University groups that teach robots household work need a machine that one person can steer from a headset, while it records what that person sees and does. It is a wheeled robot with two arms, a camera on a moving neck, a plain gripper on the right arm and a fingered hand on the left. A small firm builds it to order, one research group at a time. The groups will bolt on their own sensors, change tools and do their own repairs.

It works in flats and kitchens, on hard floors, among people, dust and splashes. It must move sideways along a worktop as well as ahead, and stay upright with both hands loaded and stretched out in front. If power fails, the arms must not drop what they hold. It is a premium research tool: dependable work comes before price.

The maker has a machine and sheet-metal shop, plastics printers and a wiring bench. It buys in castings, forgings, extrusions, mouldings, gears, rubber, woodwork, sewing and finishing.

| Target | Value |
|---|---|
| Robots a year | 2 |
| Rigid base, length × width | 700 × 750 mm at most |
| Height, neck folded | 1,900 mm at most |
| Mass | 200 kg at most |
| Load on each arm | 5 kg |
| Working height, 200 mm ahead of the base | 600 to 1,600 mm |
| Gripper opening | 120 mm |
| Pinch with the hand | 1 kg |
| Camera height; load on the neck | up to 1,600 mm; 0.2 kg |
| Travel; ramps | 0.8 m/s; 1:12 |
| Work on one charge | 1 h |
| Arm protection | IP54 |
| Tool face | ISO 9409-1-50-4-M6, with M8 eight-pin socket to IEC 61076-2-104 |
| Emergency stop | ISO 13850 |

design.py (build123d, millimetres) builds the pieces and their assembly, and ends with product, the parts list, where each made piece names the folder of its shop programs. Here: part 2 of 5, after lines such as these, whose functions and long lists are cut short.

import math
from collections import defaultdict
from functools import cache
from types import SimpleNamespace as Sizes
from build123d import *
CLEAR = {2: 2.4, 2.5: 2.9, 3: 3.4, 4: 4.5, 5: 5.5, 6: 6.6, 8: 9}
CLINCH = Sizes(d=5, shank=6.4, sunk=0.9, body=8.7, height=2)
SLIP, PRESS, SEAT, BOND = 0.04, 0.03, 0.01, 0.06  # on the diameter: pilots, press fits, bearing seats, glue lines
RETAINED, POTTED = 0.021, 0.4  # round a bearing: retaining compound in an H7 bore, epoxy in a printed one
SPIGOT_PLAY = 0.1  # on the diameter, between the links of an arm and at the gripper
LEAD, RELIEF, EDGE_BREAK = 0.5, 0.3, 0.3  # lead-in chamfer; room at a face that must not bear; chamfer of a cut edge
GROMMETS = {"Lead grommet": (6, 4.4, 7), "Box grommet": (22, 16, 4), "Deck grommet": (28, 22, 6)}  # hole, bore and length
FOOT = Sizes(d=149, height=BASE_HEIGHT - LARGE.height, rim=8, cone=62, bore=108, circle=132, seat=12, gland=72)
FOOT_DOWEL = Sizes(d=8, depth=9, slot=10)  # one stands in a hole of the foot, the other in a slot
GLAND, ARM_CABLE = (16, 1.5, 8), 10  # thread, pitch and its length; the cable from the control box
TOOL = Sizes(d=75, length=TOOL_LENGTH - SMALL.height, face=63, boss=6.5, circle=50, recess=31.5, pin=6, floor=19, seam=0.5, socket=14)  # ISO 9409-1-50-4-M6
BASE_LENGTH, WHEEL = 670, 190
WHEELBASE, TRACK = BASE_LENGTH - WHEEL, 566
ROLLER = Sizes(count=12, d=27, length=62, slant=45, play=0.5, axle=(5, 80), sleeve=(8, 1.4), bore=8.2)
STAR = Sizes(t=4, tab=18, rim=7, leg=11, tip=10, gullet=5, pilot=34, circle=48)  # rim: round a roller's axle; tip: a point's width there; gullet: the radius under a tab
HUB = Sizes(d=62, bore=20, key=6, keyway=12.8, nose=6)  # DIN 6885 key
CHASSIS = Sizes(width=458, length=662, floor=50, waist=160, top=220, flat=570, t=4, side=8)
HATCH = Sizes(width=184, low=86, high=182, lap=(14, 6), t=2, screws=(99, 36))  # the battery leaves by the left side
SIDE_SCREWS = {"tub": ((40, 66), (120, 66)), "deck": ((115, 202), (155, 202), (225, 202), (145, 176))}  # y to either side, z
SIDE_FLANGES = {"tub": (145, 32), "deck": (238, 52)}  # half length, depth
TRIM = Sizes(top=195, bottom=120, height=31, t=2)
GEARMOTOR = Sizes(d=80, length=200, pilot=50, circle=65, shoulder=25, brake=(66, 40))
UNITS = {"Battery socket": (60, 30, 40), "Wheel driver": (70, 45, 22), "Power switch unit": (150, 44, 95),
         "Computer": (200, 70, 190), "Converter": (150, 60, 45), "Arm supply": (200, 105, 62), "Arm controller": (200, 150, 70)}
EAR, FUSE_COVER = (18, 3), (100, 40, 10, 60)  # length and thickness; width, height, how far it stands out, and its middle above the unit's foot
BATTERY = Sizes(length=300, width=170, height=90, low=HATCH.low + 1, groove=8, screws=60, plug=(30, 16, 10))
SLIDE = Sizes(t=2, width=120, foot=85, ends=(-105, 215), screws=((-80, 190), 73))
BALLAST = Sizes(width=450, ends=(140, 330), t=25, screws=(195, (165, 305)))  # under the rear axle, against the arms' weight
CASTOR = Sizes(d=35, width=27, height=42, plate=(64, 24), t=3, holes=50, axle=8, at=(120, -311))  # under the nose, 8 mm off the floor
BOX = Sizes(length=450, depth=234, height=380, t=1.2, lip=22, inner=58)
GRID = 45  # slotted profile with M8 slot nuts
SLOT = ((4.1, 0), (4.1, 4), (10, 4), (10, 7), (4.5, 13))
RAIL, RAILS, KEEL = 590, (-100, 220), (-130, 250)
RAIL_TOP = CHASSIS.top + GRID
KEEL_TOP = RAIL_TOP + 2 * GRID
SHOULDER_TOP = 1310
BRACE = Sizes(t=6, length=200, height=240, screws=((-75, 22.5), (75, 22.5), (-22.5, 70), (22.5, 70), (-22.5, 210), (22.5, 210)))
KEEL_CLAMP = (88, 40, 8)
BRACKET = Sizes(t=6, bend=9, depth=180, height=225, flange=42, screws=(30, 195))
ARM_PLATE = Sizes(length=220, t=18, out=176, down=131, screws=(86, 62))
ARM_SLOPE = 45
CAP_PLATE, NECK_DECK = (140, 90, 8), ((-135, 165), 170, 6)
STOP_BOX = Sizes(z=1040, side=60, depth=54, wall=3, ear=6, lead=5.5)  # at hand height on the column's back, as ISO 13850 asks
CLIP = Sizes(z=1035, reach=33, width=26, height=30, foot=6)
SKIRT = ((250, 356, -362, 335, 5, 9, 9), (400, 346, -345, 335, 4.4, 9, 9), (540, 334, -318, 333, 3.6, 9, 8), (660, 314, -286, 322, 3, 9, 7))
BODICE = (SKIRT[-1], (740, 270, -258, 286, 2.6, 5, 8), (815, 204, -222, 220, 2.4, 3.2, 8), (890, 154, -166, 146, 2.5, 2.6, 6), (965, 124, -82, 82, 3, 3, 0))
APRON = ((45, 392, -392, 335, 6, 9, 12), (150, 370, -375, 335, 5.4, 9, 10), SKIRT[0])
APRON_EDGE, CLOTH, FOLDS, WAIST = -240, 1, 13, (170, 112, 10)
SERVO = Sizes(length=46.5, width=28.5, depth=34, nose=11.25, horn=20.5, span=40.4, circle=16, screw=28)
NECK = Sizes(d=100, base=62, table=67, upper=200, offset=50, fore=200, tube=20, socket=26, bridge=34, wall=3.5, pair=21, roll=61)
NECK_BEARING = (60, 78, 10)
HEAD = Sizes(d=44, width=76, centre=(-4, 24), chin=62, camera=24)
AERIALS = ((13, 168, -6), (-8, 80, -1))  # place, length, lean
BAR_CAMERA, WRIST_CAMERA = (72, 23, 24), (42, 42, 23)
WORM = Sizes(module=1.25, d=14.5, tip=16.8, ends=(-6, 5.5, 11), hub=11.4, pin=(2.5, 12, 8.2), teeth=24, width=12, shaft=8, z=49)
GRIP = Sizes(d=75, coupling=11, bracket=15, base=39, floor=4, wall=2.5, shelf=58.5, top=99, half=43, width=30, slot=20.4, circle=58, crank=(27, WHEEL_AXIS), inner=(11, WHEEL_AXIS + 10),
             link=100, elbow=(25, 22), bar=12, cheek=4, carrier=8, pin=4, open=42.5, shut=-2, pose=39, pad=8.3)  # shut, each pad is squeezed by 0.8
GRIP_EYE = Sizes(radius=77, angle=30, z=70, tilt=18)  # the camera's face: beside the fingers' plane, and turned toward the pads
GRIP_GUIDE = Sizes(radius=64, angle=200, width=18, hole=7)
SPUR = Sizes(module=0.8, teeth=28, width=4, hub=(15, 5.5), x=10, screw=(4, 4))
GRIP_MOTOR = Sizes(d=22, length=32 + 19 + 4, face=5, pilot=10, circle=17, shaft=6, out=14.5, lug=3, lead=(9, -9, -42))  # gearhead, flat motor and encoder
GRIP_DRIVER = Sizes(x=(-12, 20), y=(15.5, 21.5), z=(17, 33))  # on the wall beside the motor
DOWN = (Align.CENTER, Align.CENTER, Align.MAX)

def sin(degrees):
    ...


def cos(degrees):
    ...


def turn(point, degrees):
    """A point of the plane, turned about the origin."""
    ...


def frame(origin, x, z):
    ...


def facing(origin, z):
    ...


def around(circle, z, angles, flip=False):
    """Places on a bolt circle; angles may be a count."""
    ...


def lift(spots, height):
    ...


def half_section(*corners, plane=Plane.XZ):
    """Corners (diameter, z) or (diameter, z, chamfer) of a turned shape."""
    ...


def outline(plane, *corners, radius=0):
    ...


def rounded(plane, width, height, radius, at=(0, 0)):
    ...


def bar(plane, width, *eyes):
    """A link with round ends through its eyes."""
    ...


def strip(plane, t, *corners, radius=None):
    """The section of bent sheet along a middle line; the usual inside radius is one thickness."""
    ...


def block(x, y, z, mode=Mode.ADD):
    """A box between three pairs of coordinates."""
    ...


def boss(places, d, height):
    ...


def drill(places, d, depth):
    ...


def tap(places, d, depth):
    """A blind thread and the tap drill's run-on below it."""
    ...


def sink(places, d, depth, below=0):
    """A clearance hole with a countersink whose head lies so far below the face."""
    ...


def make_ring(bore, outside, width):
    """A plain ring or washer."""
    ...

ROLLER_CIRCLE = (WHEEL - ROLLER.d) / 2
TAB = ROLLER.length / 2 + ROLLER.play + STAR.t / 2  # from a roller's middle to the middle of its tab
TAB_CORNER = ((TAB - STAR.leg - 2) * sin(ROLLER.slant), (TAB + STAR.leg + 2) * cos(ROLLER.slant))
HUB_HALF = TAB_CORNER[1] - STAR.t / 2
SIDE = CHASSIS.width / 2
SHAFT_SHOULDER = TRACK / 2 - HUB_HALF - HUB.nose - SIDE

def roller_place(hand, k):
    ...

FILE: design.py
def make_wheel_plate(hand):
    """A star of sheet; each point carries a tab that stands square to its roller, over a round gullet."""
    y, z = TAB_CORNER
    root, outer = y - 3, ROLLER_CIRCLE + STAR.rim
    inner = outer - STAR.tab
    eye = roller_place(hand, 0) * Pos(0, 0, TAB + STAR.t / 2)
    reach, floor = STAR.leg + 2 + STAR.rim, (inner - 2 * STAR.gullet, hand * root)
    with BuildPart() as point:
        with BuildSketch(Plane.XY.offset(HUB_HALF)):
            with BuildLine():
                Polyline((inner, hand * root), (outer, hand * root), (outer, hand * (root - STAR.tip)), turn(floor, -hand * 360 / ROLLER.count), (0, 0), floor)
                ThreePointArc(floor, (inner - STAR.gullet, hand * (root - STAR.gullet)), (inner, hand * root))
            make_face()
        extrude(amount=STAR.t, dir=(0, 0, 1))
        extrude(strip(Plane.YZ.offset(inner), STAR.t, (hand * root, z), (hand * y, z), (hand * (y + reach * cos(ROLLER.slant)), z - reach * sin(ROLLER.slant))), STAR.tab, dir=(1, 0, 0))
        fillet([e for e in point.edges().filter_by(Axis(eye)) if e.center().Z < z - reach * sin(ROLLER.slant) + 1], 5)
        drill([eye], CLEAR[ROLLER.axle[0]] - 0.2, STAR.t)
    with BuildPart() as part:
        with PolarLocations(0, ROLLER.count):
            add(point.part)
        drill([Pos(0, 0, HUB_HALF + STAR.t)], STAR.pilot + 0.3, STAR.t)
        drill(around(STAR.circle, HUB_HALF + STAR.t, 4), CLEAR[5], STAR.t)
    return part.part


def make_wheel_hub():
    end = HUB_HALF + HUB.nose
    with BuildPart() as part:
        revolve(half_section((HUB.bore, -end, LEAD), (STAR.pilot, -end, LEAD), (STAR.pilot, -HUB_HALF), (HUB.d, -HUB_HALF, 1), (HUB.d, HUB_HALF, 1), (STAR.pilot, HUB_HALF),
                             (STAR.pilot, end, LEAD), (HUB.bore, end, LEAD)), Axis.Z)
        block((0, HUB.keyway), (-HUB.key / 2, HUB.key / 2), (-end, end), Mode.SUBTRACT)
        tap(around(STAR.circle, HUB_HALF, 4) + around(STAR.circle, -HUB_HALF, 4, flip=True), 5, 11)
    return part.part


GEARMOTOR_HOLES = around(GEARMOTOR.circle, 0, 4)
SHAFT_END = SHAFT_SHOULDER + 2 * (HUB_HALF + HUB.nose) - 0.5


def make_gearmotor():
    """Gearhead, motor, spring-applied brake and encoder."""
    d, length, (brake, long) = GEARMOTOR.d, GEARMOTOR.length, GEARMOTOR.brake
    with BuildPart() as part:
        revolve(half_section((0, -length), (brake - 8, -length, 3), (brake - 8, 15 - length), (brake, 15 - length), (brake, 15 + long - length), (d - 4, 15 + long - length), (d - 4, -70), (d, -70), (d, 0, 1),
                             (GEARMOTOR.pilot, 0), (GEARMOTOR.pilot, 4, LEAD), (GEARMOTOR.shoulder + 0.05, 4), (GEARMOTOR.shoulder + 0.05, -40), (0, -40)), Axis.Z)
        drill(GEARMOTOR_HOLES, 6, 12)
    return part.part


def make_gearmotor_shaft():
    with BuildPart() as part:
        revolve(half_section((0, -39.9), (GEARMOTOR.shoulder, -39.9), (GEARMOTOR.shoulder, SHAFT_SHOULDER), (HUB.bore - 0.02, SHAFT_SHOULDER), (HUB.bore - 0.02, SHAFT_END, LEAD), (0, SHAFT_END)), Axis.Z)
        block((0, HUB.keyway - 0.3), (0.02 - HUB.key / 2, HUB.key / 2 - 0.02), (SHAFT_SHOULDER + 8, SHAFT_END - 22))
        drill([Pos(0, 0, SHAFT_END)], 8, 18)
    return part.part


def side_screws(sheet, x):
    return [facing((x, side * y, z), (math.copysign(1, x), 0, 0)) for y, z in SIDE_SCREWS[sheet] for side in (-1, 1)]


def hatch_screws(x):
    y, z = HATCH.screws
    return [facing((x, a * y, (HATCH.low + HATCH.high) / 2 + b * z), (1, 0, 0)) for a in (-1, 1) for b in (-1, 1)]


def hatch_outline(x, lap):
    return rounded(Plane.YZ.offset(x), HATCH.width + 2 * lap[0], HATCH.high - HATCH.low + 2 * lap[1], 4, (0, (HATCH.low + HATCH.high) / 2))


BATTERY_END = SIDE + CHASSIS.side
BATTERY_HOLES = [facing((BATTERY_END, side * BATTERY.screws, BATTERY.low + BATTERY.height / 2), (1, 0, 0)) for side in (-1, 1)]
SLIDE_TOP = BATTERY.low + BATTERY.groove
SLIDE_SCREWS = [Pos(x, side * SLIDE.screws[1], CHASSIS.floor + CHASSIS.t + SLIDE.t) for x in SLIDE.screws[0] for side in (-1, 1)]
SOCKET_UNIT = [("Battery socket", Pos(BATTERY_END - BATTERY.length - UNITS["Battery socket"][1] / 2, 0, SLIDE_TOP) * Rot(0, 0, 90))]


def make_hatch():
    """Two of its screws hold the battery in its socket."""
    with BuildPart() as part:
        extrude(hatch_outline(BATTERY_END, HATCH.lap), HATCH.t)
        drill(lift(hatch_screws(BATTERY_END) + BATTERY_HOLES, HATCH.t), CLEAR[4], HATCH.t)
    return part.part


def make_battery():
    """A groove rides on the slide, the plug finds its socket, and the outer end has a grip."""
    b, far = BATTERY, BATTERY_END - BATTERY.length
    with BuildPart() as part:
        extrude(rounded(Plane.YZ.offset(far), b.width, b.height, 4, (0, b.low + b.height / 2)), b.length)
        block((far, BATTERY_END), (-SLIDE.width / 2 - 0.5, SLIDE.width / 2 + 0.5), (b.low, SLIDE_TOP), Mode.SUBTRACT)
        extrude(rounded(Plane.YZ.offset(far), *b.plug[:2], 3, (0, SLIDE_TOP + UNITS["Battery socket"][2] / 2)), -b.plug[2])
        extrude(rounded(Plane.YZ.offset(BATTERY_END), 90, 26, 10, (0, b.low + b.height / 2)), -30, mode=Mode.SUBTRACT)
        extrude(rounded(Plane.YZ.offset(BATTERY_END - 8), 90, 44, 10, (0, b.low + b.height / 2 + 9)), -22, mode=Mode.SUBTRACT)
        drill(BATTERY_HOLES, 4, 10)
    return part.part


def make_battery_slide():
    """It carries the battery level with the hatch's sill."""
    t, (start, end) = SLIDE.t, SLIDE.ends
    y, low, high = (SLIDE.width - t) / 2, CHASSIS.floor + CHASSIS.t + t / 2, SLIDE_TOP - t / 2
    with BuildPart() as part:
        extrude(strip(Plane.YZ.offset(start), t, (-SLIDE.foot, low), (-y, low), (-y, high), (y, high), (y, low), (SLIDE.foot, low)), end - start, dir=(1, 0, 0))
        drill(SLIDE_SCREWS, CLEAR[5], t)
        drill(unit_seats(SOCKET_UNIT), CLINCH.shank, t)
    return part.part


def make_side_trim():
    top, low = CHASSIS.top, CHASSIS.top - TRIM.height
    with BuildPart() as part:
        extrude(outline(Plane.YZ.offset(SIDE + CHASSIS.side), (-TRIM.top / 2, top), (-TRIM.bottom / 2, low), (TRIM.bottom / 2, low), (TRIM.top / 2, top), radius=1), TRIM.t, dir=(1, 0, 0))
    return part.part


def make_side_plate(hatch):
    half, flat, t = CHASSIS.length / 2 + 2, CHASSIS.flat / 2 + 2, CHASSIS.side
    with BuildPart() as part:
        extrude(outline(Plane.YZ.offset(SIDE), (-half, CHASSIS.floor - 2), (half, CHASSIS.floor - 2), (half, CHASSIS.waist + 3), (flat, CHASSIS.top), (-flat, CHASSIS.top), (-half, CHASSIS.waist + 3), radius=8), t, dir=(1, 0, 0))
        for y in (-WHEELBASE / 2, WHEELBASE / 2):
            axle = frame((SIDE + t, y, WHEEL / 2), (0, 0, 1), (1, 0, 0))
            drill([axle], GEARMOTOR.pilot + 0.3, t)
            drill([axle * p for p in GEARMOTOR_HOLES], CLEAR[6], t)
        drill(side_screws("tub", SIDE + t) + side_screws("deck", SIDE + t), CLEAR[5], t)
        if hatch:
            extrude(hatch_outline(SIDE, (0, 0)), t, mode=Mode.SUBTRACT)
            drill(hatch_screws(SIDE + t), 4, t)
    return part.part


def side_flanges(sheet, z, way):
    """Both side flanges of the tub or the deck, with their bend reliefs and the holes for their clinch nuts."""
    t, (half, depth) = CHASSIS.t, SIDE_FLANGES[sheet]
    for side in (-1, 1):
        block((side * (SIDE - 3 * t), side * SIDE), (-half - t, half + t), (z - t / 2, z + t / 2), Mode.SUBTRACT)
        extrude(strip(Plane.XZ, t, (side * (SIDE - 3 * t), z), (side * (SIDE - t / 2), z), (side * (SIDE - t / 2), z + way * depth)), half, both=True)
        drill(side_screws(sheet, side * SIDE), CLINCH.shank, t)


def unit_holes(name):
    """On top of the ears; the computer's lie over the column's slots."""
    return [Pos(side * (UNITS[name][0] + EAR[0]) / 2, side * GRID / 2 * (name == "Computer"), EAR[1]) for side in (-1, 1)]


def unit_screws(units):
    return [place * hole for name, place in units for hole in unit_holes(name)]


def unit_seats(units):
    """The same places on the sheet that carries the units."""
    return lift(unit_screws(units), -EAR[1])


TUB_FLOOR = CHASSIS.floor + CHASSIS.t
SWITCH_PLACE = Pos(0, CHASSIS.length / 2 - 2 * CHASSIS.t - UNITS["Power switch unit"][1] / 2, TUB_FLOOR)
DRIVER = (130, 125)
TUB_UNITS = [*(("Wheel driver", Pos(a * DRIVER[0], b * DRIVER[1], TUB_FLOOR)) for a in (-1, 1) for b in (-1, 1)), ("Power switch unit", SWITCH_PLACE)]
TUB_SEATS = unit_seats(TUB_UNITS) + lift(SLIDE_SCREWS, -SLIDE.t)
BALLAST_SCREWS = [Pos(side * BALLAST.screws[0], y, TUB_FLOOR) for side in (-1, 1) for y in BALLAST.screws[1]]
CASTORS = [Pos(side * CASTOR.at[0], CASTOR.at[1], CHASSIS.floor) * Rot(180, 0, 0) for side in (-1, 1)]
CASTOR_HOLES = around(CASTOR.holes, 0, (0, 180))
CASTOR_SEATS = [place * hole for place in CASTORS for hole in CASTOR_HOLES]
CASTOR_AXLE = facing((0, 0, CASTOR.height - CASTOR.d / 2), (1, 0, 0))
DECK_UNITS = [("Converter", Pos(110, -209, CHASSIS.top))]
DECK_PORTS = ((178, 35), (-178, 85), (20, -152), (51.5, 140))
PANEL_HOLE = 22.3  # IEC 60947-5-1
STOP_DISC = (PANEL_HOLE, 60, 1)  # the stop button's yellow ground on the red tub
RAIL_SCREWS = [Pos(x, y, CHASSIS.top - CHASSIS.t) * Rot(180, 0, 0) for y in RAILS for x in (-195, 195)]
PANEL = {name: facing((x, CHASSIS.length / 2, 125), (0, 1, 0)) for name, x in (("Stop button", 150), ("Key switch", -130), ("Charging socket", -180))}


def make_tub():
    t, half, z = CHASSIS.t, (CHASSIS.length - CHASSIS.t) / 2, CHASSIS.floor + CHASSIS.t / 2
    with BuildPart() as part:
        extrude(strip(Plane.YZ, t, (-half, CHASSIS.waist), (-half, z), (half, z), (half, CHASSIS.waist)), SIDE, both=True)
        side_flanges("tub", z, 1)
        drill(TUB_SEATS + CASTOR_SEATS, CLINCH.shank, t)
        drill(BALLAST_SCREWS, CLEAR[8], t)
        drill(PANEL.values(), PANEL_HOLE, t)
        extrude(rounded(Plane.XZ.offset(-half), FUSE_COVER[0] + 2, FUSE_COVER[1] + 2, 4, (0, TUB_FLOOR + FUSE_COVER[3])), t, both=True, mode=Mode.SUBTRACT)  # the fuses are changed from outside
    return part.part


def make_ballast():
    """Its notches clear the tub's clinch nuts."""
    (front, rear), t = BALLAST.ends, BALLAST.t
    with BuildPart() as part:
        extrude(rounded(Plane.XY.offset(CHASSIS.floor), BALLAST.width, rear - front, 15, (0, (front + rear) / 2)), -t)
        for x, y, _ in (p.position for p in TUB_SEATS if p.position.Y > front):
            extrude(bar(Plane.XY.offset(CHASSIS.floor), 16, (x, y), (x, min(BALLAST.ends, key=lambda end: abs(end - y)))), -t, mode=Mode.SUBTRACT)
            fillet([edge for edge in part.edges(Select.LAST).filter_by(Axis.Z) if round(edge.center().Y, 3) in BALLAST.ends], 3)
        drill(lift(BALLAST_SCREWS, -CHASSIS.t), 8, t)
    return part.part


def make_castor_fork():
    """If the rear wheels lift, the robot comes down on these castors before it can overturn."""
    c, half = CASTOR, CASTOR.width / 2 + 0.5
    with BuildPart() as part:
        extrude(bar(Plane.YZ, c.plate[1], (0, 0), (0, CASTOR_AXLE.position.Z)), half + c.t, both=True)
        block((-half, half), (-c.d, c.d), (c.t, c.height), Mode.SUBTRACT)
        split(bisect_by=Plane.XY, keep=Keep.TOP)
        extrude(rounded(Plane.XY, *c.plate, 4), c.t)
        boss(lift([CASTOR_AXLE], -half), c.axle, 2 * half)
        drill(lift(CASTOR_HOLES, c.t), CLEAR[5], c.t)
    return part.part


def make_castor_wheel():
    bore, half = CASTOR.axle + 0.1, CASTOR.width / 2
    with BuildPart() as part:
        revolve(half_section((bore, -half), (CASTOR.d, -half, 2), (CASTOR.d, half, 2), (bore, half)), Axis.Z)
    return part.part


def make_deck():
    t, z = CHASSIS.t, CHASSIS.top - CHASSIS.t / 2
    half, flat = (CHASSIS.length - t) / 2, CHASSIS.flat / 2
    with BuildPart() as part:
        extrude(strip(Plane.YZ, t, (-half, CHASSIS.waist + 2), (-flat, z), (flat, z), (half, CHASSIS.waist + 2)), SIDE, both=True)
        side_flanges("deck", z, -1)
        extrude(rounded(Plane.YZ, 2 * HATCH.screws[0] + 10, 60, 4, (0, HATCH.high + 4 - 30)), SIDE, both=True, mode=Mode.SUBTRACT)  # the battery passes under the flange, and the hatch's screws end clear of it
        drill(unit_seats(DECK_UNITS), CLINCH.shank, t)
        drill(RAIL_SCREWS, CLEAR[8], t)
        drill([Pos(x, y, CHASSIS.top) for x, y in DECK_PORTS], GROMMETS["Deck grommet"][0], t)
    return part.part


def make_unit(name):
    length, width, height = UNITS[name]
    with BuildPart() as part:
        extrude(rounded(Plane.XY, length, width, 4), height)
        extrude(rounded(Plane.XY, length + 2 * EAR[0], width, 4), EAR[1])
        drill(unit_holes(name), CLEAR[8 if name == "Computer" else 5], EAR[1])
        if name == "Power switch unit":
            extrude(rounded(Plane.XZ.offset(-width / 2), *FUSE_COVER[:2], 3, (0, FUSE_COVER[3])), -FUSE_COVER[2])
        if name == "Battery socket":
            extrude(rounded(Plane.XZ.offset(width / 2), BATTERY.plug[0] + 0.4, BATTERY.plug[1] + 0.4, 3.2, (0, height / 2)), -BATTERY.plug[2] - 1, mode=Mode.SUBTRACT)
    return part.part


PANEL_BODY = ((0, -45), (20, -45), (20, -14), (22, -14), (22, 0), (30, 0))


def make_stop_button():
    with BuildPart() as part:
        revolve(half_section(*PANEL_BODY, (30, 8), (20, 8), (20, 14), (40, 14), (40, 22, 4), (0, 24)), Axis.Z)
    return part.part


def make_key_switch():
    with BuildPart() as part:
        revolve(half_section(*PANEL_BODY, (30, 8, 2), (0, 8)), Axis.Z)
        block((-1, 1), (-5, 5), (-4, 8), Mode.SUBTRACT)
    return part.part


def make_charging_socket():
    with BuildPart() as part:
        revolve(half_section(*PANEL_BODY, (30, 4, 1), (16, 4), (16, -10), (0, -10)), Axis.Z)
    return part.part


def make_panel_nut():
    return make_ring(22, 30, 6)


# A control box stands on z = 0, its back at x = 0 and its door toward +x
def box_units(side):
    """In both boxes they hang low and at the robot's rear, so the box has holes for either side."""
    return [(name, frame((BOX.t, side * 95, z), (0, 1, 0), (1, 0, 0))) for name, z in (("Arm supply", 85), ("Arm controller", 225))]


BOX_MIDDLE = sum(RAILS) / 2
BOX_FEET = [Pos(BOX.depth - 70, y - BOX_MIDDLE, BOX.t) for y in RAILS]
BOX_SCREWS = [facing((BOX.depth, y, z), (1, 0, 0)) for y in (-190, 190) for z in (13, BOX.height - 13)]
BOX_PORTS = ((120, 25), (120, -25))
HANDLE_HOLES = [Pos(0, y, 0) * Rot(180, 0, 0) for y in (-60, 60)]
HANDLE = Pos(70, 0, BOX.height)


def make_box():
    t, half = BOX.t, BOX.t / 2
    front, top = BOX.depth - t - half, BOX.height - half
    with BuildPart() as part:
        extrude(strip(Plane.XZ, t, (front, BOX.lip), (front, half), (half, half), (half, top), (front, top), (front, BOX.height - BOX.lip)), BOX.length / 2 - 2 * t - 0.3, both=True)
        drill(unit_seats(box_units(1) + box_units(-1)), CLINCH.shank, t)
        drill(BOX_FEET, CLEAR[8], t)
        drill(BOX_SCREWS, 2.3, 2 * t)
        drill([Pos(x, y, z) for x, y in BOX_PORTS for z in (t, BOX.height)], GROMMETS["Box grommet"][0], t)
        drill([HANDLE * p * Pos(0, 0, t) for p in HANDLE_HOLES], CLEAR[5], t)
    return part.part


def make_box_door():
    t, x, y = BOX.t, BOX.depth - BOX.t / 2, (BOX.length - BOX.t) / 2
    with BuildPart() as part:
        extrude(strip(Plane.XY, t, (0, -y), (x, -y), (x, y), (0, y)), BOX.height, dir=(0, 0, 1))
        drill(BOX_SCREWS, 3.2, t)
        for z in (*range(40, 120, 14), *range(240, 320, 14)):
            extrude(bar(Plane.XZ, 6, (60, z), (170, z)), BOX.length, both=True, mode=Mode.SUBTRACT)  # air comes in low and leaves high
    return part.part


def make_handle():
    with BuildPart() as part:
        extrude(outline(Plane.YZ, (-72, 0), (-48, 0), (-42, 24), (42, 24), (48, 0), (72, 0), (58, 38), (-58, 38), radius=2), 10, both=True)
        drill(HANDLE_HOLES, 5, 12)
    return part.part


# ================================================================ torso
def profile(cells):
    """The slotted section, one or two grid cells square."""
    middles = [(k - (cells - 1) / 2) * GRID for k in range(cells)]
    half = cells * GRID / 2
    with BuildSketch() as sketch:
        RectangleRounded(2 * half, 2 * half, 3)
        for angle in range(0, 360, 90):
            for m in middles:
                corners = [(m + u, half - d) for u, d in SLOT] + [(m - u, half - d) for u, d in SLOT[::-1]]
                Polygon(*[turn(c, angle) for c in corners[::-1]], align=None, mode=Mode.SUBTRACT)
        with GridLocations(GRID, GRID, cells, cells):
            Circle(3.4, mode=Mode.SUBTRACT)
        if cells > 1:
            Polygon(*[turn(c, angle) for angle in range(0, 360, 90) for c in ((41, -9), (41, 9), (31, 9), (26, 15), (15, 15), (15, 26), (9, 31))], align=None, mode=Mode.SUBTRACT)
    return sketch.sketch


COLUMN_CORES = [Pos(x, y, 0) for x in (-GRID / 2, GRID / 2) for y in (-GRID / 2, GRID / 2)]
COLUMN = SHOULDER_TOP - KEEL_TOP


def make_column():
    with BuildPart() as part:
        extrude(profile(2), COLUMN)
        drill([Pos(0, 0, COLUMN) * p for p in COLUMN_CORES], 8, 18)
    return part.part


KEEL_PLACE = frame((0, KEEL[0], RAIL_TOP + GRID), (1, 0, 0), (0, 1, 0))
KEEL_SCREWS = [Pos(x, y, KEEL_TOP) for y in RAILS for x in (-GRID / 2, GRID / 2)]


def make_keel():
    with BuildPart() as part:
        extrude(profile(2), KEEL[1] - KEEL[0])
        drill([KEEL_PLACE.inverse() * p for p in KEEL_SCREWS], CLEAR[8], 2 * GRID)
    return part.part


def make_keel_clamp():
    """It spreads two screws over the keel's side walls."""
    length, width, t = KEEL_CLAMP
    with BuildPart() as part:
        extrude(rounded(Plane.XY, length, width, 4), t)
        drill([Pos(x, 0, t) for x in (-GRID / 2, GRID / 2)], CLEAR[8], t)
    return part.part


def make_rail():
    with BuildPart() as part:
        extrude(profile(1), RAIL / 2, both=True)
    return part.part


def make_slot_nut():
    """z = 0 is the profile's face; x runs along the slot."""
    with BuildPart() as part:
        extrude(outline(Plane.YZ, (-9.5, -4), (-3.9, -4), (-3.9, -3), (3.9, -3), (3.9, -4), (9.5, -4), (9.5, -6.8), (6.3, -10.3), (-6.3, -10.3), (-9.5, -6.8)), 10, both=True)
        drill([Pos()], 8, 11)
    return part.part


def make_brace():
    half = BRACE.length / 2
    with BuildPart() as part:
        extrude(outline(Plane.XY, (-half, 0), (half, 0), (half, 2 * GRID), (GRID, BRACE.height), (-GRID, BRACE.height), (-half, 2 * GRID), radius=8), BRACE.t, dir=(0, 0, 1))
        drill([Pos(x, y, BRACE.t) for x, y in BRACE.screws], CLEAR[8], BRACE.t)
    return part.part


# The left arm's mounting face, seen from the top of the column: z points out and down, x up the slope
MOUNT = frame((ARM_PLATE.out, 0, -ARM_PLATE.down), (cos(ARM_SLOPE), 0, sin(ARM_SLOPE)), (sin(ARM_SLOPE), 0, -cos(ARM_SLOPE)))


def plate_screws(side):
    return [Pos(end * ARM_PLATE.screws[0], side * ARM_PLATE.screws[1], 0) for end in (-1, 1)]


def bracket_screws(side):
    return [frame((GRID + BRACKET.t, side * GRID / 2, -z), (0, 0, 1), (1, 0, 0)) for z in BRACKET.screws]


def make_shoulder_bracket(side):
    """A triangular wall with one flange on the column and one behind the arm plate; side -1 stands in front of the left arm."""
    t, r, y = BRACKET.t, BRACKET.bend, side * (BRACKET.depth - BRACKET.t) / 2
    root, under = GRID + t + r + 1, -ARM_PLATE.t - t / 2
    slope = ARM_PLATE.out + ARM_PLATE.down - (ARM_PLATE.t + t + r) / sin(ARM_SLOPE)
    with BuildPart() as part:
        extrude(outline(Plane.XZ.offset(-y), (root, 0), (slope - 3, 0), (slope - 3, -3), (root + 9, root + 9 - slope), (root + 9, -BRACKET.height), (root, -BRACKET.height)), t / 2, both=True)
        extrude(strip(Plane.XY, t, (root, y), (GRID + t / 2, y), (GRID + t / 2, side * 4), radius=r), BRACKET.height, dir=(0, 0, -1))
        extrude(strip(Plane(MOUNT * Location(Plane.YZ)), t, (-y, under - r - t / 2), (-y, under), (side * BRACKET.flange - y, under), radius=r), ARM_PLATE.length / 2 - 8, both=True)
        drill(bracket_screws(side), CLEAR[8], t)
        drill([MOUNT * p * Pos(0, 0, -ARM_PLATE.t) for p in plate_screws(-side)], CLEAR[8], t)
    return part.part


def make_arm_plate():
    t = ARM_PLATE.t
    with BuildPart() as part:
        extrude(rounded(Plane.XY, ARM_PLATE.length, BRACKET.depth, 4), -t)
        drill(plate_screws(-1) + plate_screws(1), CLEAR[8], t)
        drill(plate_screws(-1) + plate_screws(1), 15, 8.5)
        drill(around(FOOT.circle, 0, 4), 8, t)
        drill(around(FOOT.circle, 0, (0, 180)), FOOT_DOWEL.d - PRESS, FOOT_DOWEL.depth)
    return part.part


DECK_SCREWS = [Pos(x, y, 0) for x, y in ((-60, -30), (60, 30), (-60, 30), (60, -30))]
NECK_FEET = around(NECK.d - 12, 0, (30, 150, 270), flip=True)
NECK_HUB, HUB_LEAD = Pos(122, 0, 0), (118, 42)
HUB_FEET = [Pos(x, 0, 0) * Rot(180, 0, 0) for x in (-15, 15)]
FUSE = Sizes(length=10.9, width=3.8, height=8.8, blade=(2.8, 0.8, 7.5), pitch=8.1)  # ISO 8820-3 miniature
HUB_FUSES = {"Yaw fuse": (3, Pos(-10, -15, 8)), "Chain fuse": (7.5, Pos(6, -15, 8))}  # amperes, place


def make_cap_plate():
    length, width, t = CAP_PLATE
    with BuildPart() as part:
        extrude(rounded(Plane.XY, length, width, 5), t)
        sink([Pos(0, 0, t) * p for p in COLUMN_CORES], 8, t)
        drill([Pos(0, 0, t) * p for p in DECK_SCREWS], 4, t)
    return part.part


def make_neck_deck():
    (left, right), width, t = NECK_DECK
    y = width / 2
    with BuildPart() as part:
        extrude(outline(Plane.XY, (left, -25), (left / 2, -y), (right / 2, -y), (right, -25), (right, 25), (right / 2, y), (left / 2, y), (left, 25), radius=20), t, dir=(0, 0, 1))
        drill([Pos(0, 0, t) * p for p in DECK_SCREWS], CLEAR[4], t)
        drill(NECK_FEET, 7, 3)
        drill(NECK_FEET, 3.2, t)
        drill([NECK_HUB * p for p in HUB_FEET], CLEAR[3], t)
        drill([Pos(*HUB_LEAD, t)], 12, t)
    return part.part


def fuse_blades(place, mode):
    width, t, length = FUSE.blade
    with Locations(*[place * p for p in around(FUSE.pitch, 0, (0, 180))]):
        Box(width, t, length, align=DOWN, mode=mode)


def make_fuse():
    with BuildPart() as part:
        extrude(rounded(Plane.XY, FUSE.length, FUSE.width, 0.6), FUSE.height)
        fuse_blades(Pos(), Mode.ADD)
    return part.part


def make_neck_hub():
    """Each of its two outlets has a fuse holder."""
    with BuildPart() as part:
        extrude(rounded(Plane.XY, 44, 40, 3), 8)
        block((-16, 6), (-9, 9), (8, 20))
        for _, place in HUB_FUSES.values():
            fuse_blades(place, Mode.SUBTRACT)
        drill(HUB_FEET, 3, 6)
    return part.part


# Pieces on the column's front: x across, y up, z forward
FRONT_SCREWS = [Pos(x, 0, 6) for x in (-GRID / 2, GRID / 2)]
BAR_HOLES = [Pos(x, 0, 0) * Rot(180, 0, 0) for x in (-22.5, 22.5)]
TRACKER_PLACE = Pos(0, 40, 48)
TORSO_CAMERA_PLACE = Pos(0, -14, 12)


def make_tracker_bracket():
    with BuildPart() as part:
        extrude(outline(Plane.YZ, (-11, 0), (20, 0), (20, 43), (56, 43), (56, 48), (14, 48), (14, 6), (-11, 6)), 33, both=True)
        drill(FRONT_SCREWS, CLEAR[8], 6)
        drill([TRACKER_PLACE * p * Pos(0, 0, 5) for p in BAR_HOLES], CLEAR[3], 5)
    return part.part


def make_tracker():
    with BuildPart() as part:
        extrude(rounded(Plane.XY, 58, 28, 2), 28)
        drill(BAR_HOLES, 3, 6)
    return part.part


def make_camera_plate():
    with BuildPart() as part:
        extrude(rounded(Plane.XY, 66, 62, 4, (0, 4)), 6)
        block((-33, 33), (-26, -2), (6, 12))
        extrude(rounded(Plane.XY, 52, 13, 2, (0, 6.5)), 6, mode=Mode.SUBTRACT)  # the window between the screws' bar and the camera's seat
        drill([Pos(0, 24, 0) * p for p in FRONT_SCREWS], CLEAR[8], 6)
        drill([TORSO_CAMERA_PLACE * p * Pos(0, 0, 12) for p in BAR_HOLES], CLEAR[3], 12)
        drill([TORSO_CAMERA_PLACE * p * Pos(0, 0, 12) for p in BAR_HOLES], 6.5, 7)
    return part.part


def make_bar_camera():
    width, height, depth = BAR_CAMERA
    with BuildPart() as part:
        extrude(rounded(Plane.XY, width, height, 8), depth)
        drill([Pos(x, 0, depth) for x in (-24, -8, 24)], 11, 1.5)
        drill(BAR_HOLES, 3, 6)
    return part.part


STOP_BOX_SCREWS = [Pos(side * GRID / 2, side * (STOP_BOX.side + EAR[0]) / 2, STOP_BOX.ear) for side in (-1, 1)]
STOP_BOX_LEADS = [facing((side * STOP_BOX.side / 2, 0, 25), (side, 0, 0)) for side in (-1, 1)]


def make_stop_box():
    b = STOP_BOX
    with BuildPart() as part:
        extrude(rounded(Plane.XY, b.side + 6, b.side + 2 * EAR[0], 5), b.ear)
        extrude(rounded(Plane.XY, b.side, b.side, 6), b.depth)
        fillet(part.faces().sort_by(Axis.Z)[-1].edges(), 2)
        extrude(rounded(Plane.XY, b.side - 2 * b.wall, b.side - 2 * b.wall, 3), b.depth - CHASSIS.t, mode=Mode.SUBTRACT)
        drill([Pos(0, 0, b.depth)], PANEL_HOLE, CHASSIS.t)
        drill(STOP_BOX_SCREWS, CLEAR[8], b.ear)
        drill(STOP_BOX_LEADS, b.lead, b.wall)
    return part.part


CLIP_PLACE = frame((GRID, GRID / 2, CLIP.z), (0, 0, 1), (1, 0, 0))

def make_cable_clip():
    """On the column's left side; the arm's cable is pushed into its jaws, over the screw."""
    top = CLIP.reach + 7
    with BuildPart() as part:
        extrude(rounded(Plane.XY, CLIP.height, CLIP.width, 4), top)
        drill([facing((CLIP.height / 2, 0, CLIP.reach), (1, 0, 0))], ARM_CABLE + 0.2, CLIP.height)
        extrude(outline(Plane.YZ, (-4.2, CLIP.reach), (4.2, CLIP.reach), (4.2, top - 3), (6, top), (-6, top), (-4.2, top - 3)), CLIP.height, both=True, mode=Mode.SUBTRACT)
        drill([Pos(0, 0, top)], 15, top - CLIP.foot)
        drill([Pos(0, 0, CLIP.foot)], CLEAR[8], CLIP.foot)
    return part.part


def skirt_wire(row, inset):
    """One level of the cloth, with its folds."""
    z, half, front, back, full_front, full_back, fold = row
    points = []
    for k in range(4 * FOLDS):
        a = 360 * k / (4 * FOLDS)
        across, along = sin(a), cos(a)
        depth, n = (back, full_back) if along > 0 else (-front, full_front)
        radius = (abs(across / half) ** n + abs(along / depth) ** n) ** (-1 / n) + fold * (1 + cos(FOLDS * a)) / 2 - inset
        points.append((radius * across, radius * along, z))
    return Wire([Edge.make_spline(points, periodic=True, parameters=list(range(len(points) + 1)))])


def drape(rows, inset):
    """The cloth's outside, or its inside."""
    return next(f for f in Solid.make_loft([skirt_wire(row, inset) for row in rows]).faces() if f.geom_type != GeomType.PLANE)


def hem(row):
    return Face(skirt_wire(row, 0), [skirt_wire(row, LINING)])


def sewn(faces):
    solid = Solid(Shell(faces))
    return solid if solid.volume > 0 else Solid.cast(solid.wrapped.Reversed())


def waist(grow, z):
    return rounded(Plane.XY.offset(z), WAIST[0] + 2 * grow, WAIST[1] + 2 * grow, 20 + grow).face().outer_wire()


LINING = 1.25 * CLOTH
SKIRT_TOP = BODICE[-1][0] - CLOTH


def make_skirt():
    """Sewn from its faces: the cloth below and above the control boxes' top, the flat waist and a short collar, inside and outside."""
    # It opens down the back with hook-and-loop tape, so that it comes off with the arms in place; drawn closed
    top, faces = SKIRT_TOP + WAIST[2], [hem(SKIRT[0])]
    for inset, grow in ((0, CLOTH), (LINING, 0)):
        collar, last = waist(grow, SKIRT_TOP + grow), (SKIRT_TOP + grow, *BODICE[-1][1:])
        faces += [drape(SKIRT, inset), drape((*BODICE[:-1], last), inset), Face(skirt_wire(last, inset), [collar]), *Shell.extrude(collar, (0, 0, WAIST[2] - grow)).faces()]
    with BuildPart() as part:
        add(sewn([*faces, Face(waist(CLOTH, top), [waist(0, top)])]), clean=False)
    return part.part


def make_apron():
    # The cloth that hangs lower in front is a panel of its own, sewn to the hem
    with BuildPart() as part:
        add(sewn([drape(APRON, 0), drape(APRON, LINING), hem(APRON[0]), hem(APRON[-1])]), clean=False)
        split(bisect_by=Plane.XZ.offset(-APRON_EDGE), keep=Keep.TOP)
    return part.part


YOKE_SCREWS = [frame((side * GRID / 2, side * (GRID + 6), -24), (0, 0, 1), (0, side, 0)) for side in (-1, 1)]


def make_skirt_yoke():
    """The collar that the skirt's waist lies on; the cables rise through it beside the column"""
    with BuildPart() as part:
        extrude(rounded(Plane.XY, 226, 146, 56), -4)
        for side in (-1, 1):
            block((-GRID, GRID), (side * GRID, side * (GRID + 6)), (-38, -4))
        extrude(rounded(Plane.XY, WAIST[0] - 4, 2 * GRID + 0.01, 8), -4, mode=Mode.SUBTRACT)
        drill(YOKE_SCREWS, CLEAR[8], 6)
    return part.part


# ================================================================ neck
# A servo turns about z; its tail points along -x
TAIL = SERVO.length - SERVO.nose
CRADLE = SERVO.width / 2 + NECK.wall
CASE_HOLES = [facing((-SERVO.screw, side * SERVO.width / 2, 0), (0, side, 0)) for side in (-1, 1)]
CASE_SCREWS = [p * Pos(0, 0, NECK.wall) for p in CASE_HOLES]
HORN_ANGLES = (0, 90, 180, 270)
HORN_HOLES = around(SERVO.circle, SERVO.span / 2, HORN_ANGLES)
IDLER_HOLES = around(SERVO.circle, -SERVO.span / 2, HORN_ANGLES, flip=True)
YAW_SERVO = Pos(0, 0, NECK.base - NECK_BEARING[2] - 2 - SERVO.span / 2) * Rot(0, 0, 180)
SHOULDER_AXIS = NECK.table + TAIL
SHOULDER_SERVOS = [frame((side * NECK.pair, 0, SHOULDER_AXIS), (0, 0, 1), (side, 0, 0)) for side in (-1, 1)]
ROLL_SERVO = frame((NECK.roll, 0, 0), (0, -1, 0), (1, 0, 0))
TUBE_START = NECK.bridge + 6
TUBE_BOLT = 13  # from a tube's end


def make_servo():
    with BuildPart() as part:
        extrude(rounded(Plane.XY, SERVO.length, SERVO.width, 3, (SERVO.nose - SERVO.length / 2, 0)), SERVO.depth / 2, both=True)
        drill([Pos(0, 0, SERVO.depth / 2)], 6.05, SERVO.depth)
        drill(CASE_HOLES, 2.5, 6)
    return part.part


def make_servo_horn():
    """Horn, output shaft and idler."""
    inner, outer = SERVO.depth / 2 + 0.1, SERVO.span / 2
    with BuildPart() as part:
        revolve(half_section((0, -outer), (SERVO.horn, -outer), (SERVO.horn, -inner), (6, -inner), (6, inner), (SERVO.horn, inner), (SERVO.horn, outer), (0, outer)), Axis.Z)
        drill(HORN_HOLES + IDLER_HOLES, 2, outer - inner)
    return part.part


def cradle(place):
    """A channel round a servo's tail, with a screw from each side."""
    plane = Plane(place)
    extrude(outline(plane, (-TAIL - 4, -CRADLE), (-21, -CRADLE), (-21, -SERVO.width / 2), (-TAIL, -SERVO.width / 2), (-TAIL, SERVO.width / 2), (-21, SERVO.width / 2), (-21, CRADLE), (-TAIL - 4, CRADLE)), 14, both=True)
    drill([place * p for p in CASE_SCREWS], CLEAR[2.5], NECK.wall)


def tube_socket(place, depth=26):
    """A square socket along z with a cross bolt along x; z = 0 is the tube's end."""
    extrude(rounded(Plane(place).offset(-3), NECK.socket, NECK.socket, 3), depth + 3)
    extrude(rounded(Plane(place), NECK.tube + 0.3, NECK.tube + 0.3, 1), depth, mode=Mode.SUBTRACT)
    drill([tube_bolt(place)], CLEAR[3], NECK.socket)


def tube_bolt(place):
    return place * facing((NECK.socket / 2, 0, TUBE_BOLT), (1, 0, 0))


def fork(half, bridge):
    """Two cheeks on a horn and an idler, and their bridge."""
    for side in (-1, 1):
        extrude(bar(Plane.XY.offset(side * (half + NECK.wall / 2)), 23, (0, 0), (NECK.bridge, 0)), NECK.wall / 2, both=True)
    block((NECK.bridge, NECK.bridge + 12), (-12, 12), (-half - NECK.wall, half + NECK.wall), Mode.SUBTRACT)
    block((NECK.bridge, NECK.bridge + bridge), (-11.5, 11.5), (-half - NECK.wall, half + NECK.wall))
    drill(around(SERVO.circle, half + NECK.wall, HORN_ANGLES), CLEAR[2], 2 * (half + NECK.wall))


FORK_SOCKET = frame((TUBE_START, 0, 0), (0, 0, 1), (1, 0, 0))
ELBOW_SOCKET = frame((-NECK.offset, -12, 0), (0, 0, 1), (0, 1, 0))
WRIST_SOCKET = frame((-TAIL - 6, 0, 0), (0, 0, 1), (-1, 0, 0))
NECK_TUBES = {"upper": NECK.upper + 12 - TUBE_START, "fore": NECK.fore - TAIL - 6 - TUBE_START}


def make_neck_base():
    outside, width = NECK_BEARING[1] + POTTED, NECK_BEARING[2]
    seat = NECK.base - width
    with BuildPart() as part:
        revolve(half_section((NECK.d - 7, 0), (NECK.d, 0), (NECK.d, NECK.base, 1), (outside, NECK.base, LEAD), (outside, seat), (outside - 5, seat), (outside - 5, seat - 3), (NECK.d - 7, seat - 3)), Axis.Z)
        cradle(YAW_SERVO)
        block((TAIL + 3, NECK.d / 2 - 2), (-10, 10), (YAW_SERVO.position.Z - 14, YAW_SERVO.position.Z + 14))
        boss([p * Rot(180, 0, 0) for p in NECK_FEET], 8, 14)
        drill(NECK_FEET, 2.3, 12)
        drill([YAW_SERVO * p * Pos(0, 0, 30) for p in CASE_SCREWS], 7, 30)  # for the driver and the bus lead
    return part.part


def make_turntable():
    bore, width = NECK_BEARING[0] - POTTED, NECK_BEARING[2]
    horn = NECK.base - width - 2
    with BuildPart() as part:
        revolve(half_section((0, horn), (bore, horn, LEAD), (bore, NECK.base), (bore + 5, NECK.base), (bore + 5, NECK.base + 0.8), (NECK.d, NECK.base + 0.8), (NECK.d, NECK.table, 1), (0, NECK.table)), Axis.Z)
        for side in (-1, 1):
            block((-NECK.pair - 14, NECK.pair + 14), (side * SERVO.width / 2, side * CRADLE), (NECK.table, NECK.table + 13))
        drill([place * p for place in SHOULDER_SERVOS for p in CASE_SCREWS], CLEAR[2.5], NECK.wall)
        drill(around(SERVO.circle, NECK.table, HORN_ANGLES), CLEAR[2], NECK.table - horn)
        drill(around(SERVO.circle, NECK.table, HORN_ANGLES), 5.5, NECK.table - horn - NECK.wall)
    return part.part


def make_neck_fork(half):
    with BuildPart() as part:
        fork(half, 7)
        tube_socket(FORK_SOCKET)
    return part.part


def make_neck_block(socket):
    with BuildPart() as part:
        tube_socket(socket)
        cradle(Pos())
    return part.part


def make_neck_tube(length):
    with BuildPart() as part:
        with BuildSketch():
            RectangleRounded(NECK.tube, NECK.tube, 1.5)
            Rectangle(NECK.tube - 3, NECK.tube - 3, mode=Mode.SUBTRACT)
        extrude(amount=length)
        drill([facing((NECK.tube / 2, 0, z), (1, 0, 0)) for z in (TUBE_BOLT, length - TUBE_BOLT)], CLEAR[3], NECK.tube)
    return part.part


def make_wrist_fork():
    with BuildPart() as part:
        fork(SERVO.span / 2, 5)
        cradle(ROLL_SERVO)
        block((NECK.bridge, NECK.bridge + 5), (0, TAIL + 4), (-CRADLE, CRADLE))
        block((NECK.bridge, NECK.roll), (TAIL, TAIL + 4), (-CRADLE, CRADLE))
    return part.part


# The head: z forward from the roll horn, x up
HEAD_CAMERA = frame((-HEAD.chin, 0, HEAD.camera), (0, 1, 0), (0, 0, 1))
AERIAL_PLACES = [Pos(HEAD.centre[0] + HEAD.d / 2 + 6, y, HEAD.centre[1]) * Rot(0, 90, 0) * Rot(lean, -22, 0) for y, _, lean in AERIALS]
HEAD_LEAD = facing((HEAD.centre[0], HEAD.width / 2, HEAD.centre[1]), (0, 1, 0))


def make_head():
    x, z = HEAD.centre
    across = frame((x, 0, z), (1, 0, 0), (0, 1, 0))
    with BuildPart() as part:
        with Locations(across):
            Cylinder(HEAD.d / 2, HEAD.width)
        fillet(part.edges().filter_by(GeomType.CIRCLE), 4)
        extrude(rounded(Plane.XY, 26, 26, 4), 8)
        extrude(rounded(Plane.YZ.offset(x + 14), 48, 20, 6, (0, z)), 8)
        boss([p * Pos(0, 0, -10) for p in AERIAL_PLACES], 14, 10)
        extrude(outline(Plane.XZ, (x - 14, z - 12), (x - 14, z + 12), (10 - HEAD.chin + 3, z + 8), (10 - HEAD.chin + 3, z), (-HEAD.chin - 10, z), (-HEAD.chin - 10, z - 5), (-HEAD.chin + 14, z - 5)), 29, both=True)
        with Locations(across):
            Cylinder(HEAD.d / 2 - 2.5, HEAD.width - 5, mode=Mode.SUBTRACT)
        extrude(outline(Plane.XY.offset(NECK.wall), (12, -7), (12, 7), (-4, 7), (-13, 2.5), (-13, -2.5), (-4, -7), radius=1.5), HEAD.d + 5, dir=(0, 0, 1), mode=Mode.SUBTRACT)
        drill(around(SERVO.circle, NECK.wall, (0, 180)), CLEAR[2], NECK.wall)
        drill(AERIAL_PLACES, 6.2, 13)
        drill([HEAD_LEAD], 7, 3)
        drill([HEAD_CAMERA * p * Pos(0, 0, 5) for p in BAR_HOLES], CLEAR[3], 5)
    return part.part


def make_aerial(length):
    with BuildPart() as part:
        revolve(half_section((0, -7), (6, -7), (6, 0), (12, 0), (11, 0.3 * length), (4, length, 1), (0, length)), Axis.Z)
    return part.part


# ================================================================ gripper
def pivot(point, y):
    """A place on a pin across the fingers, at that face."""
    return facing((point[0], y, point[1]), (0, math.copysign(1, y), 0))


BASE_ANGLES = (75, 105, 255, 285)
SPACER = (4.3, 7, GRIP.bracket - GRIP.coupling)  # takes the screws' clamp through the printed bracket
PALM_HOLES = [Pos(x, y, GRIP.base) * Rot(180, 0, 0) for x in (-29, 29) for y in (-12, 12)]
MOTOR_AXIS = WORM.z - SPUR.module * SPUR.teeth
MOTOR_PLACE = frame((GRIP_MOTOR.face, 0, MOTOR_AXIS), (0, 1, 0), (1, 0, 0))
MOTOR_HOLES = around(GRIP_MOTOR.circle, 0, (0, 180))
LUG_END, LUG_BACK = MOTOR_AXIS - 6, GRIP_MOTOR.face + GRIP_MOTOR.lug
WORM_BEARING, WORM_RACE = (8, 16, 5), 10.6
WORM_ROOM = GRIP.crank[0] + WORM.ends[2]
END_COVER = Sizes(t=3, hole=12.5, screws=11.2)
CAMERA_HOLES = [Pos(x, 0, 0) * Rot(180, 0, 0) for x in (-10, 10)]


def camera_place(eye):
    """The back of a wrist camera; its y points to the tool's axis."""
    return Rot(0, 0, eye.angle) * Pos(eye.radius, 0, eye.z) * Rot(0, -eye.tilt, 0) * Rot(0, 0, 90) * Pos(0, 0, -WRIST_CAMERA[2])


GRIP_CAMERA = camera_place(GRIP_EYE)
CARRIER_EYE = (GRIP.crank[0] - GRIP.inner[0], GRIP.crank[1] - GRIP.inner[1])
LOCK_PIN = (0.68 * GRIP.elbow[0], 0.68 * GRIP.elbow[1])
WORM_JOURNAL, WORM_BORE = WORM.shaft + 0.006, WORM.shaft + 0.04  # k5 in its bearings; the worms slide on and are pinned
CROSS_HOLE = WORM.pin[0] - 0.02
CROSS_PIN = facing((WORM.hub / 2, 0, WORM.pin[2]), (1, 0, 0))
DRIVE_ANGLE, DRIVE_RADIUS = 39, 8.5  # the pin from a worm wheel to its cranks
DRIVE_PIN = turn((DRIVE_RADIUS, 0), DRIVE_ANGLE)
TANG_PINS, TANG_HOLE = ((6, 12.5), (15, 12.5)), 3.02
PAD_PIN = (0, GRIP.top - 8)


def make_coupling():
    """For an ISO 9409-1-50-4-M6 flange; the spigot has the play that lets it go in together with the pin."""
    top = GRIP.coupling
    with BuildPart() as part:
        revolve(half_section((20, -4), (TOOL.recess - SPIGOT_PLAY, -4, LEAD), (TOOL.recess - SPIGOT_PLAY, 0), (GRIP.d, 0, LEAD), (GRIP.d, top, LEAD), (20, top)), Axis.Z)
        drill(around(TOOL.circle, top, 4), CLEAR[6], top)
        drill(around(TOOL.circle, top, 4), 11, 6.5)
        drill(around(GRIP.circle, top, BASE_ANGLES), 4, top)
        drill(around(TOOL.circle, 0, (270,), flip=True), TOOL.pin - PRESS, 6)
    return part.part


def base_outline(inset=0):
    """The round base and the lobe that houses the motor's tail, under one finger."""
    reach, half = GRIP_MOTOR.length - GRIP_MOTOR.face + 2 + GRIP.wall - inset, GRIP_MOTOR.d / 2 + 1 + GRIP.wall - inset
    with BuildSketch(mode=Mode.PRIVATE) as sketch:
        Circle(GRIP.d / 2 - inset)
        RectangleRounded(reach, 2 * half, 7.7 - inset, align=(Align.MAX, Align.CENTER))
        fillet([v for v in sketch.vertices() if -GRIP.d / 2 < v.X < 0], 6 + inset)
    return sketch.sketch


def make_camera_bracket():
    """One wing carries the camera, the other guides its lead."""
    t, ring, guide = GRIP.bracket - GRIP.coupling, GRIP.d / 2, turn((GRIP_GUIDE.radius, 0), GRIP_GUIDE.angle)
    root = Rot(0, 0, GRIP_EYE.angle) * Pos(ring + 6, 0, GRIP.bracket) * Rot(0, 0, 90)
    with BuildPart() as part:
        with BuildSketch(Plane.XY.offset(GRIP.coupling)):
            add(base_outline())
            with Locations(turn((ring - 4, 0), GRIP_EYE.angle)):
                RectangleRounded(30, 36, 3, rotation=GRIP_EYE.angle)
            add(bar(Plane.XY, GRIP_GUIDE.width, (0, 0), guide))
            Circle(24, mode=Mode.SUBTRACT)
        extrude(amount=t)
        loft([rounded(Plane(root), 34, 9, 2), rounded(Plane(GRIP_CAMERA).offset(-5), 34, 9, 2, (0, 12.5))])
        extrude(rounded(Plane(GRIP_CAMERA), 36, 36, 2), -5)
        drill(around(GRIP.circle, GRIP.bracket, BASE_ANGLES), SPACER[1] + 0.3, t)
        drill(lift([GRIP_CAMERA * p for p in CAMERA_HOLES], 5), CLEAR[3], 5)
        drill([Pos(*guide, GRIP.bracket)], GRIP_GUIDE.hole, t)
        extrude(bar(Plane.XY.offset(GRIP.coupling), 3, guide, turn((GRIP_GUIDE.radius + GRIP_GUIDE.width, 0), GRIP_GUIDE.angle)), t, mode=Mode.SUBTRACT)
    return part.part


def make_wrist_camera():
    width, height, depth = WRIST_CAMERA
    with BuildPart() as part:
        extrude(rounded(Plane.XY, width, height, 7), depth)
        drill(CAMERA_HOLES, 3, 6)
        extrude(rounded(Plane.XY.offset(depth), width - 4, height - 4, 5), -1, mode=Mode.SUBTRACT)
    return part.part


def make_camera_glass():
    width, height, depth = WRIST_CAMERA
    with BuildPart() as part:
        extrude(rounded(Plane.XY.offset(depth), width - 4, height - 4, 5), -1)
        drill([Pos(x, 0, depth) for x in (-9, 9)], 8, 0.5)
    return part.part


GRIP_LEAD = Rot(0, 0, 135) * Pos(GRIP.d / 2, 0, GRIP.bracket + 8) * Rot(0, 90, 0)


def make_gripper_base():
    """A ring round the motor and its driver, solid under the four screws."""
    low, top, wall = GRIP.bracket, GRIP.base - GRIP.floor, GRIP_DRIVER.y[1]
    with BuildPart() as part:
        with BuildSketch(Plane.XY.offset(low)):
            add(base_outline())
        extrude(amount=top - low)
        with BuildSketch(Plane.XY.offset(low)) as room:
            add(base_outline(GRIP.wall))
            Rectangle(2 * GRIP.d, 2 * wall, mode=Mode.INTERSECT)
            fillet(room.vertices().filter_by(lambda v: abs(v.Y) > wall - 0.01), 6)
        extrude(amount=top - low, mode=Mode.SUBTRACT)
        drill(around(GRIP.circle, top, BASE_ANGLES), CLEAR[4], top - low)
        drill([GRIP_LEAD], GROMMETS["Lead grommet"][0], 16)
    return part.part


TROUGH = Sizes(start=GRIP_MOTOR.face - GRIP_MOTOR.length - 2, end=-34, half=8, depth=3, corner=3.2)  # over the motor's tail, where the palm does not cover the floor


def make_gripper_floor():
    """The palm stands on it; motor, lug and gear reach through its window."""
    with BuildPart() as part:
        with BuildSketch(Plane.XY.offset(GRIP.base)):
            add(base_outline())
            for left, right, half in ((TROUGH.end, LUG_BACK, TROUGH.half), (GRIP_MOTOR.face - 1, LUG_BACK + 1, GRIP.width / 2 + 1), (GRIP_MOTOR.face, 24.5, 9.5)):
                with Locations(((left + right) / 2, 0)):
                    RectangleRounded(right - left, 2 * half, 1, mode=Mode.SUBTRACT)
        extrude(amount=-GRIP.floor)
        extrude(rounded(Plane.XY.offset(GRIP.base - GRIP.floor), -TROUGH.start, 2 * TROUGH.half, TROUGH.corner, (TROUGH.start / 2, 0)), TROUGH.depth, mode=Mode.SUBTRACT)
        drill(around(GRIP.circle, GRIP.base, BASE_ANGLES), CLEAR[4], GRIP.floor)
        drill([p * Pos(0, 0, GRIP.floor) for p in PALM_HOLES], CLEAR[3], GRIP.floor)
    return part.part


def palm_end(side):
    return frame((side * GRIP.half, 0, WORM.z), (0, 1, 0), (side, 0, 0))


def cover_screws(z):
    return around(2 * END_COVER.screws, z, (0, 180))


def make_gripper_palm():
    half, base, face, shelf, pilot = GRIP.half, GRIP.base, GRIP_MOTOR.face, GRIP.shelf, GRIP_MOTOR.pilot / 2
    with BuildPart() as part:
        with BuildSketch(Plane.XZ) as side:
            Polygon((-half, base), (face, base), (face, LUG_END), (LUG_BACK, LUG_END), (LUG_BACK, base), (half, base), (half, GRIP.crank[1] + 9), (12, GRIP.top), (-12, GRIP.top), (-half, GRIP.crank[1] + 9), align=None)
            fillet([v for v in side.vertices() if v.Y > shelf], 8)
        extrude(amount=GRIP.width / 2, both=True)
        block((-half, half), (-GRIP.slot / 2, GRIP.slot / 2), (shelf, GRIP.top), Mode.SUBTRACT)
        for a, b, width in ((-WORM_ROOM, -15, 18), (LUG_BACK, WORM_ROOM, 18), (LUG_BACK, LUG_BACK + 8.8, 26.4)):
            extrude(rounded(Plane.XY.offset(base), b - a, width, 4.1, ((a + b) / 2, 0)), shelf - base + 0.3, mode=Mode.SUBTRACT)
        drill([palm_end(1)], WORM_BEARING[1] + RETAINED, 2 * half)
        tap([palm_end(side) * p for side in (-1, 1) for p in cover_screws(0)], 2.5, 6)
        block((face, LUG_BACK), (-pilot, pilot), (LUG_END, MOTOR_AXIS + pilot), Mode.SUBTRACT)
        sink([MOTOR_PLACE * Pos(0, 0, GRIP_MOTOR.lug) * p for p in MOTOR_HOLES], 2.5, GRIP_MOTOR.lug)
        drill([pivot((side * x, z), GRIP.width / 2) for x, z in (GRIP.crank, GRIP.inner) for side in (-1, 1)] + [pivot(PAD_PIN, GRIP.width / 2)], GRIP.pin - PRESS, GRIP.width)
        tap(PALM_HOLES, 3, 7)
    return part.part


def make_end_cover():
    """It takes the worm's thrust from the bearing's outer ring"""
    with BuildPart() as part:
        extrude(rounded(Plane.XY, GRIP.width, GRIP.shelf - GRIP.base - 1, 3), END_COVER.t)
        drill([Pos(0, 0, END_COVER.t)], END_COVER.hole, END_COVER.t)
        sink(cover_screws(END_COVER.t), 2.5, END_COVER.t)
    return part.part


def make_palm_pad():
    with BuildPart() as part:
        extrude(outline(Plane.XZ, (-16, GRIP.top - 13), (16, GRIP.top - 13), (16, GRIP.top - 5), (11, GRIP.top), (-11, GRIP.top), (-16, GRIP.top - 5)), GRIP.slot / 2 - 0.1, both=True)
        extrude(rounded(Plane.XY.offset(GRIP.top), 20, GRIP.width - 1, 3), 2.5)
        for x in (-3.6, 3.6):  # two grooves leave three ribs
            block((x - 0.8, x + 0.8), (-GRIP.width / 2, GRIP.width / 2), (GRIP.top + 1.5, GRIP.top + 2.5), Mode.SUBTRACT)
        drill([pivot(PAD_PIN, GRIP.width / 2)], GRIP.pin + 0.1, GRIP.width)
    return part.part


def make_gripper_motor():
    m = GRIP_MOTOR
    with BuildPart() as part:
        revolve(half_section((0, -m.length), (m.d, -m.length, 1), (m.d, 0), (m.pilot - 0.05, 0), (m.pilot - 0.05, 2), (m.shaft + 0.05, 2), (m.shaft + 0.05, -8), (0, -8)), Axis.Z)
        extrude(bar(Plane.XY.offset(m.lead[2]), 4, (0, 0), m.lead[:2]), -6)  # its lead leaves along the can
        drill(MOTOR_HOLES, 2.5, 6)
    return part.part


def make_gripper_driver():
    with BuildPart() as part:
        block(GRIP_DRIVER.x, GRIP_DRIVER.y, GRIP_DRIVER.z)
    return part.part


def make_motor_shaft(d, inside, length, flat, journal=0):
    """A small gearmotor's output, with a flat, and a round end if a bush carries it."""
    with BuildPart() as part:
        boss([Pos(0, 0, 0.1 - inside)], d, inside + length - 0.1)
        block((d / 2 - min(0.15 * d, 0.5), d), (-d, d), (length - journal - flat, length - journal), Mode.SUBTRACT)
    return part.part


def gear_section(module, teeth, backlash, addendum=1):
    """Involute teeth of 20 degrees; a tooth stands on +x."""
    pitch = module * teeth / 2
    base, root, tip = pitch * cos(20), pitch - 1.25 * module, pitch + addendum * module

    def flank(radius, k, side):
        pressure = math.acos(min(base / radius, 1))
        half = (math.pi * module - 2 * backlash) / (4 * pitch) + math.tan(math.radians(20)) - math.radians(20) - math.tan(pressure) + pressure
        return turn((radius, 0), 360 * k / teeth + side * math.degrees(half))

    with BuildLine() as tooth:
        for side in (-1, 1):
            Line(flank(root, 0, side), flank(base, 0, side))
            ThreePointArc(flank(base, 0, side), flank(pitch, 0, side), flank(tip, 0, side))
        Line(flank(tip, 0, -1), flank(tip, 0, 1))
        Line(flank(root, 0, 1), flank(root, 1, -1))
    return Face(Wire([edge.rotate(Axis.Z, 360 * k / teeth) for k in range(teeth) for edge in tooth.edges()]))


SPUR_BACKLASH, WORM_BACKLASH = 0.08, 0.1
SPUR_TOP = SPUR.width + SPUR.hub[1]
SET_SCREW = facing((SPUR.hub[0] / 2, 0, SPUR.width + 2.4), (1, 0, 0))


def make_spur_gear(bore):
    with BuildPart() as part:
        extrude(gear_section(SPUR.module, SPUR.teeth, SPUR_BACKLASH), SPUR.width, dir=(0, 0, 1))
        boss([Pos()], SPUR.hub[0], SPUR_TOP)
        drill([Pos(0, 0, SPUR_TOP)], bore, SPUR_TOP)
        drill([SET_SCREW], SPUR.screw[0], SPUR.hub[0] / 2)
    return part.part


WORM_LEAD = math.pi * WORM.module
WORM_HELIX = math.degrees(math.atan(WORM.module / WORM.d))  # 4.9 degrees: it locks itself
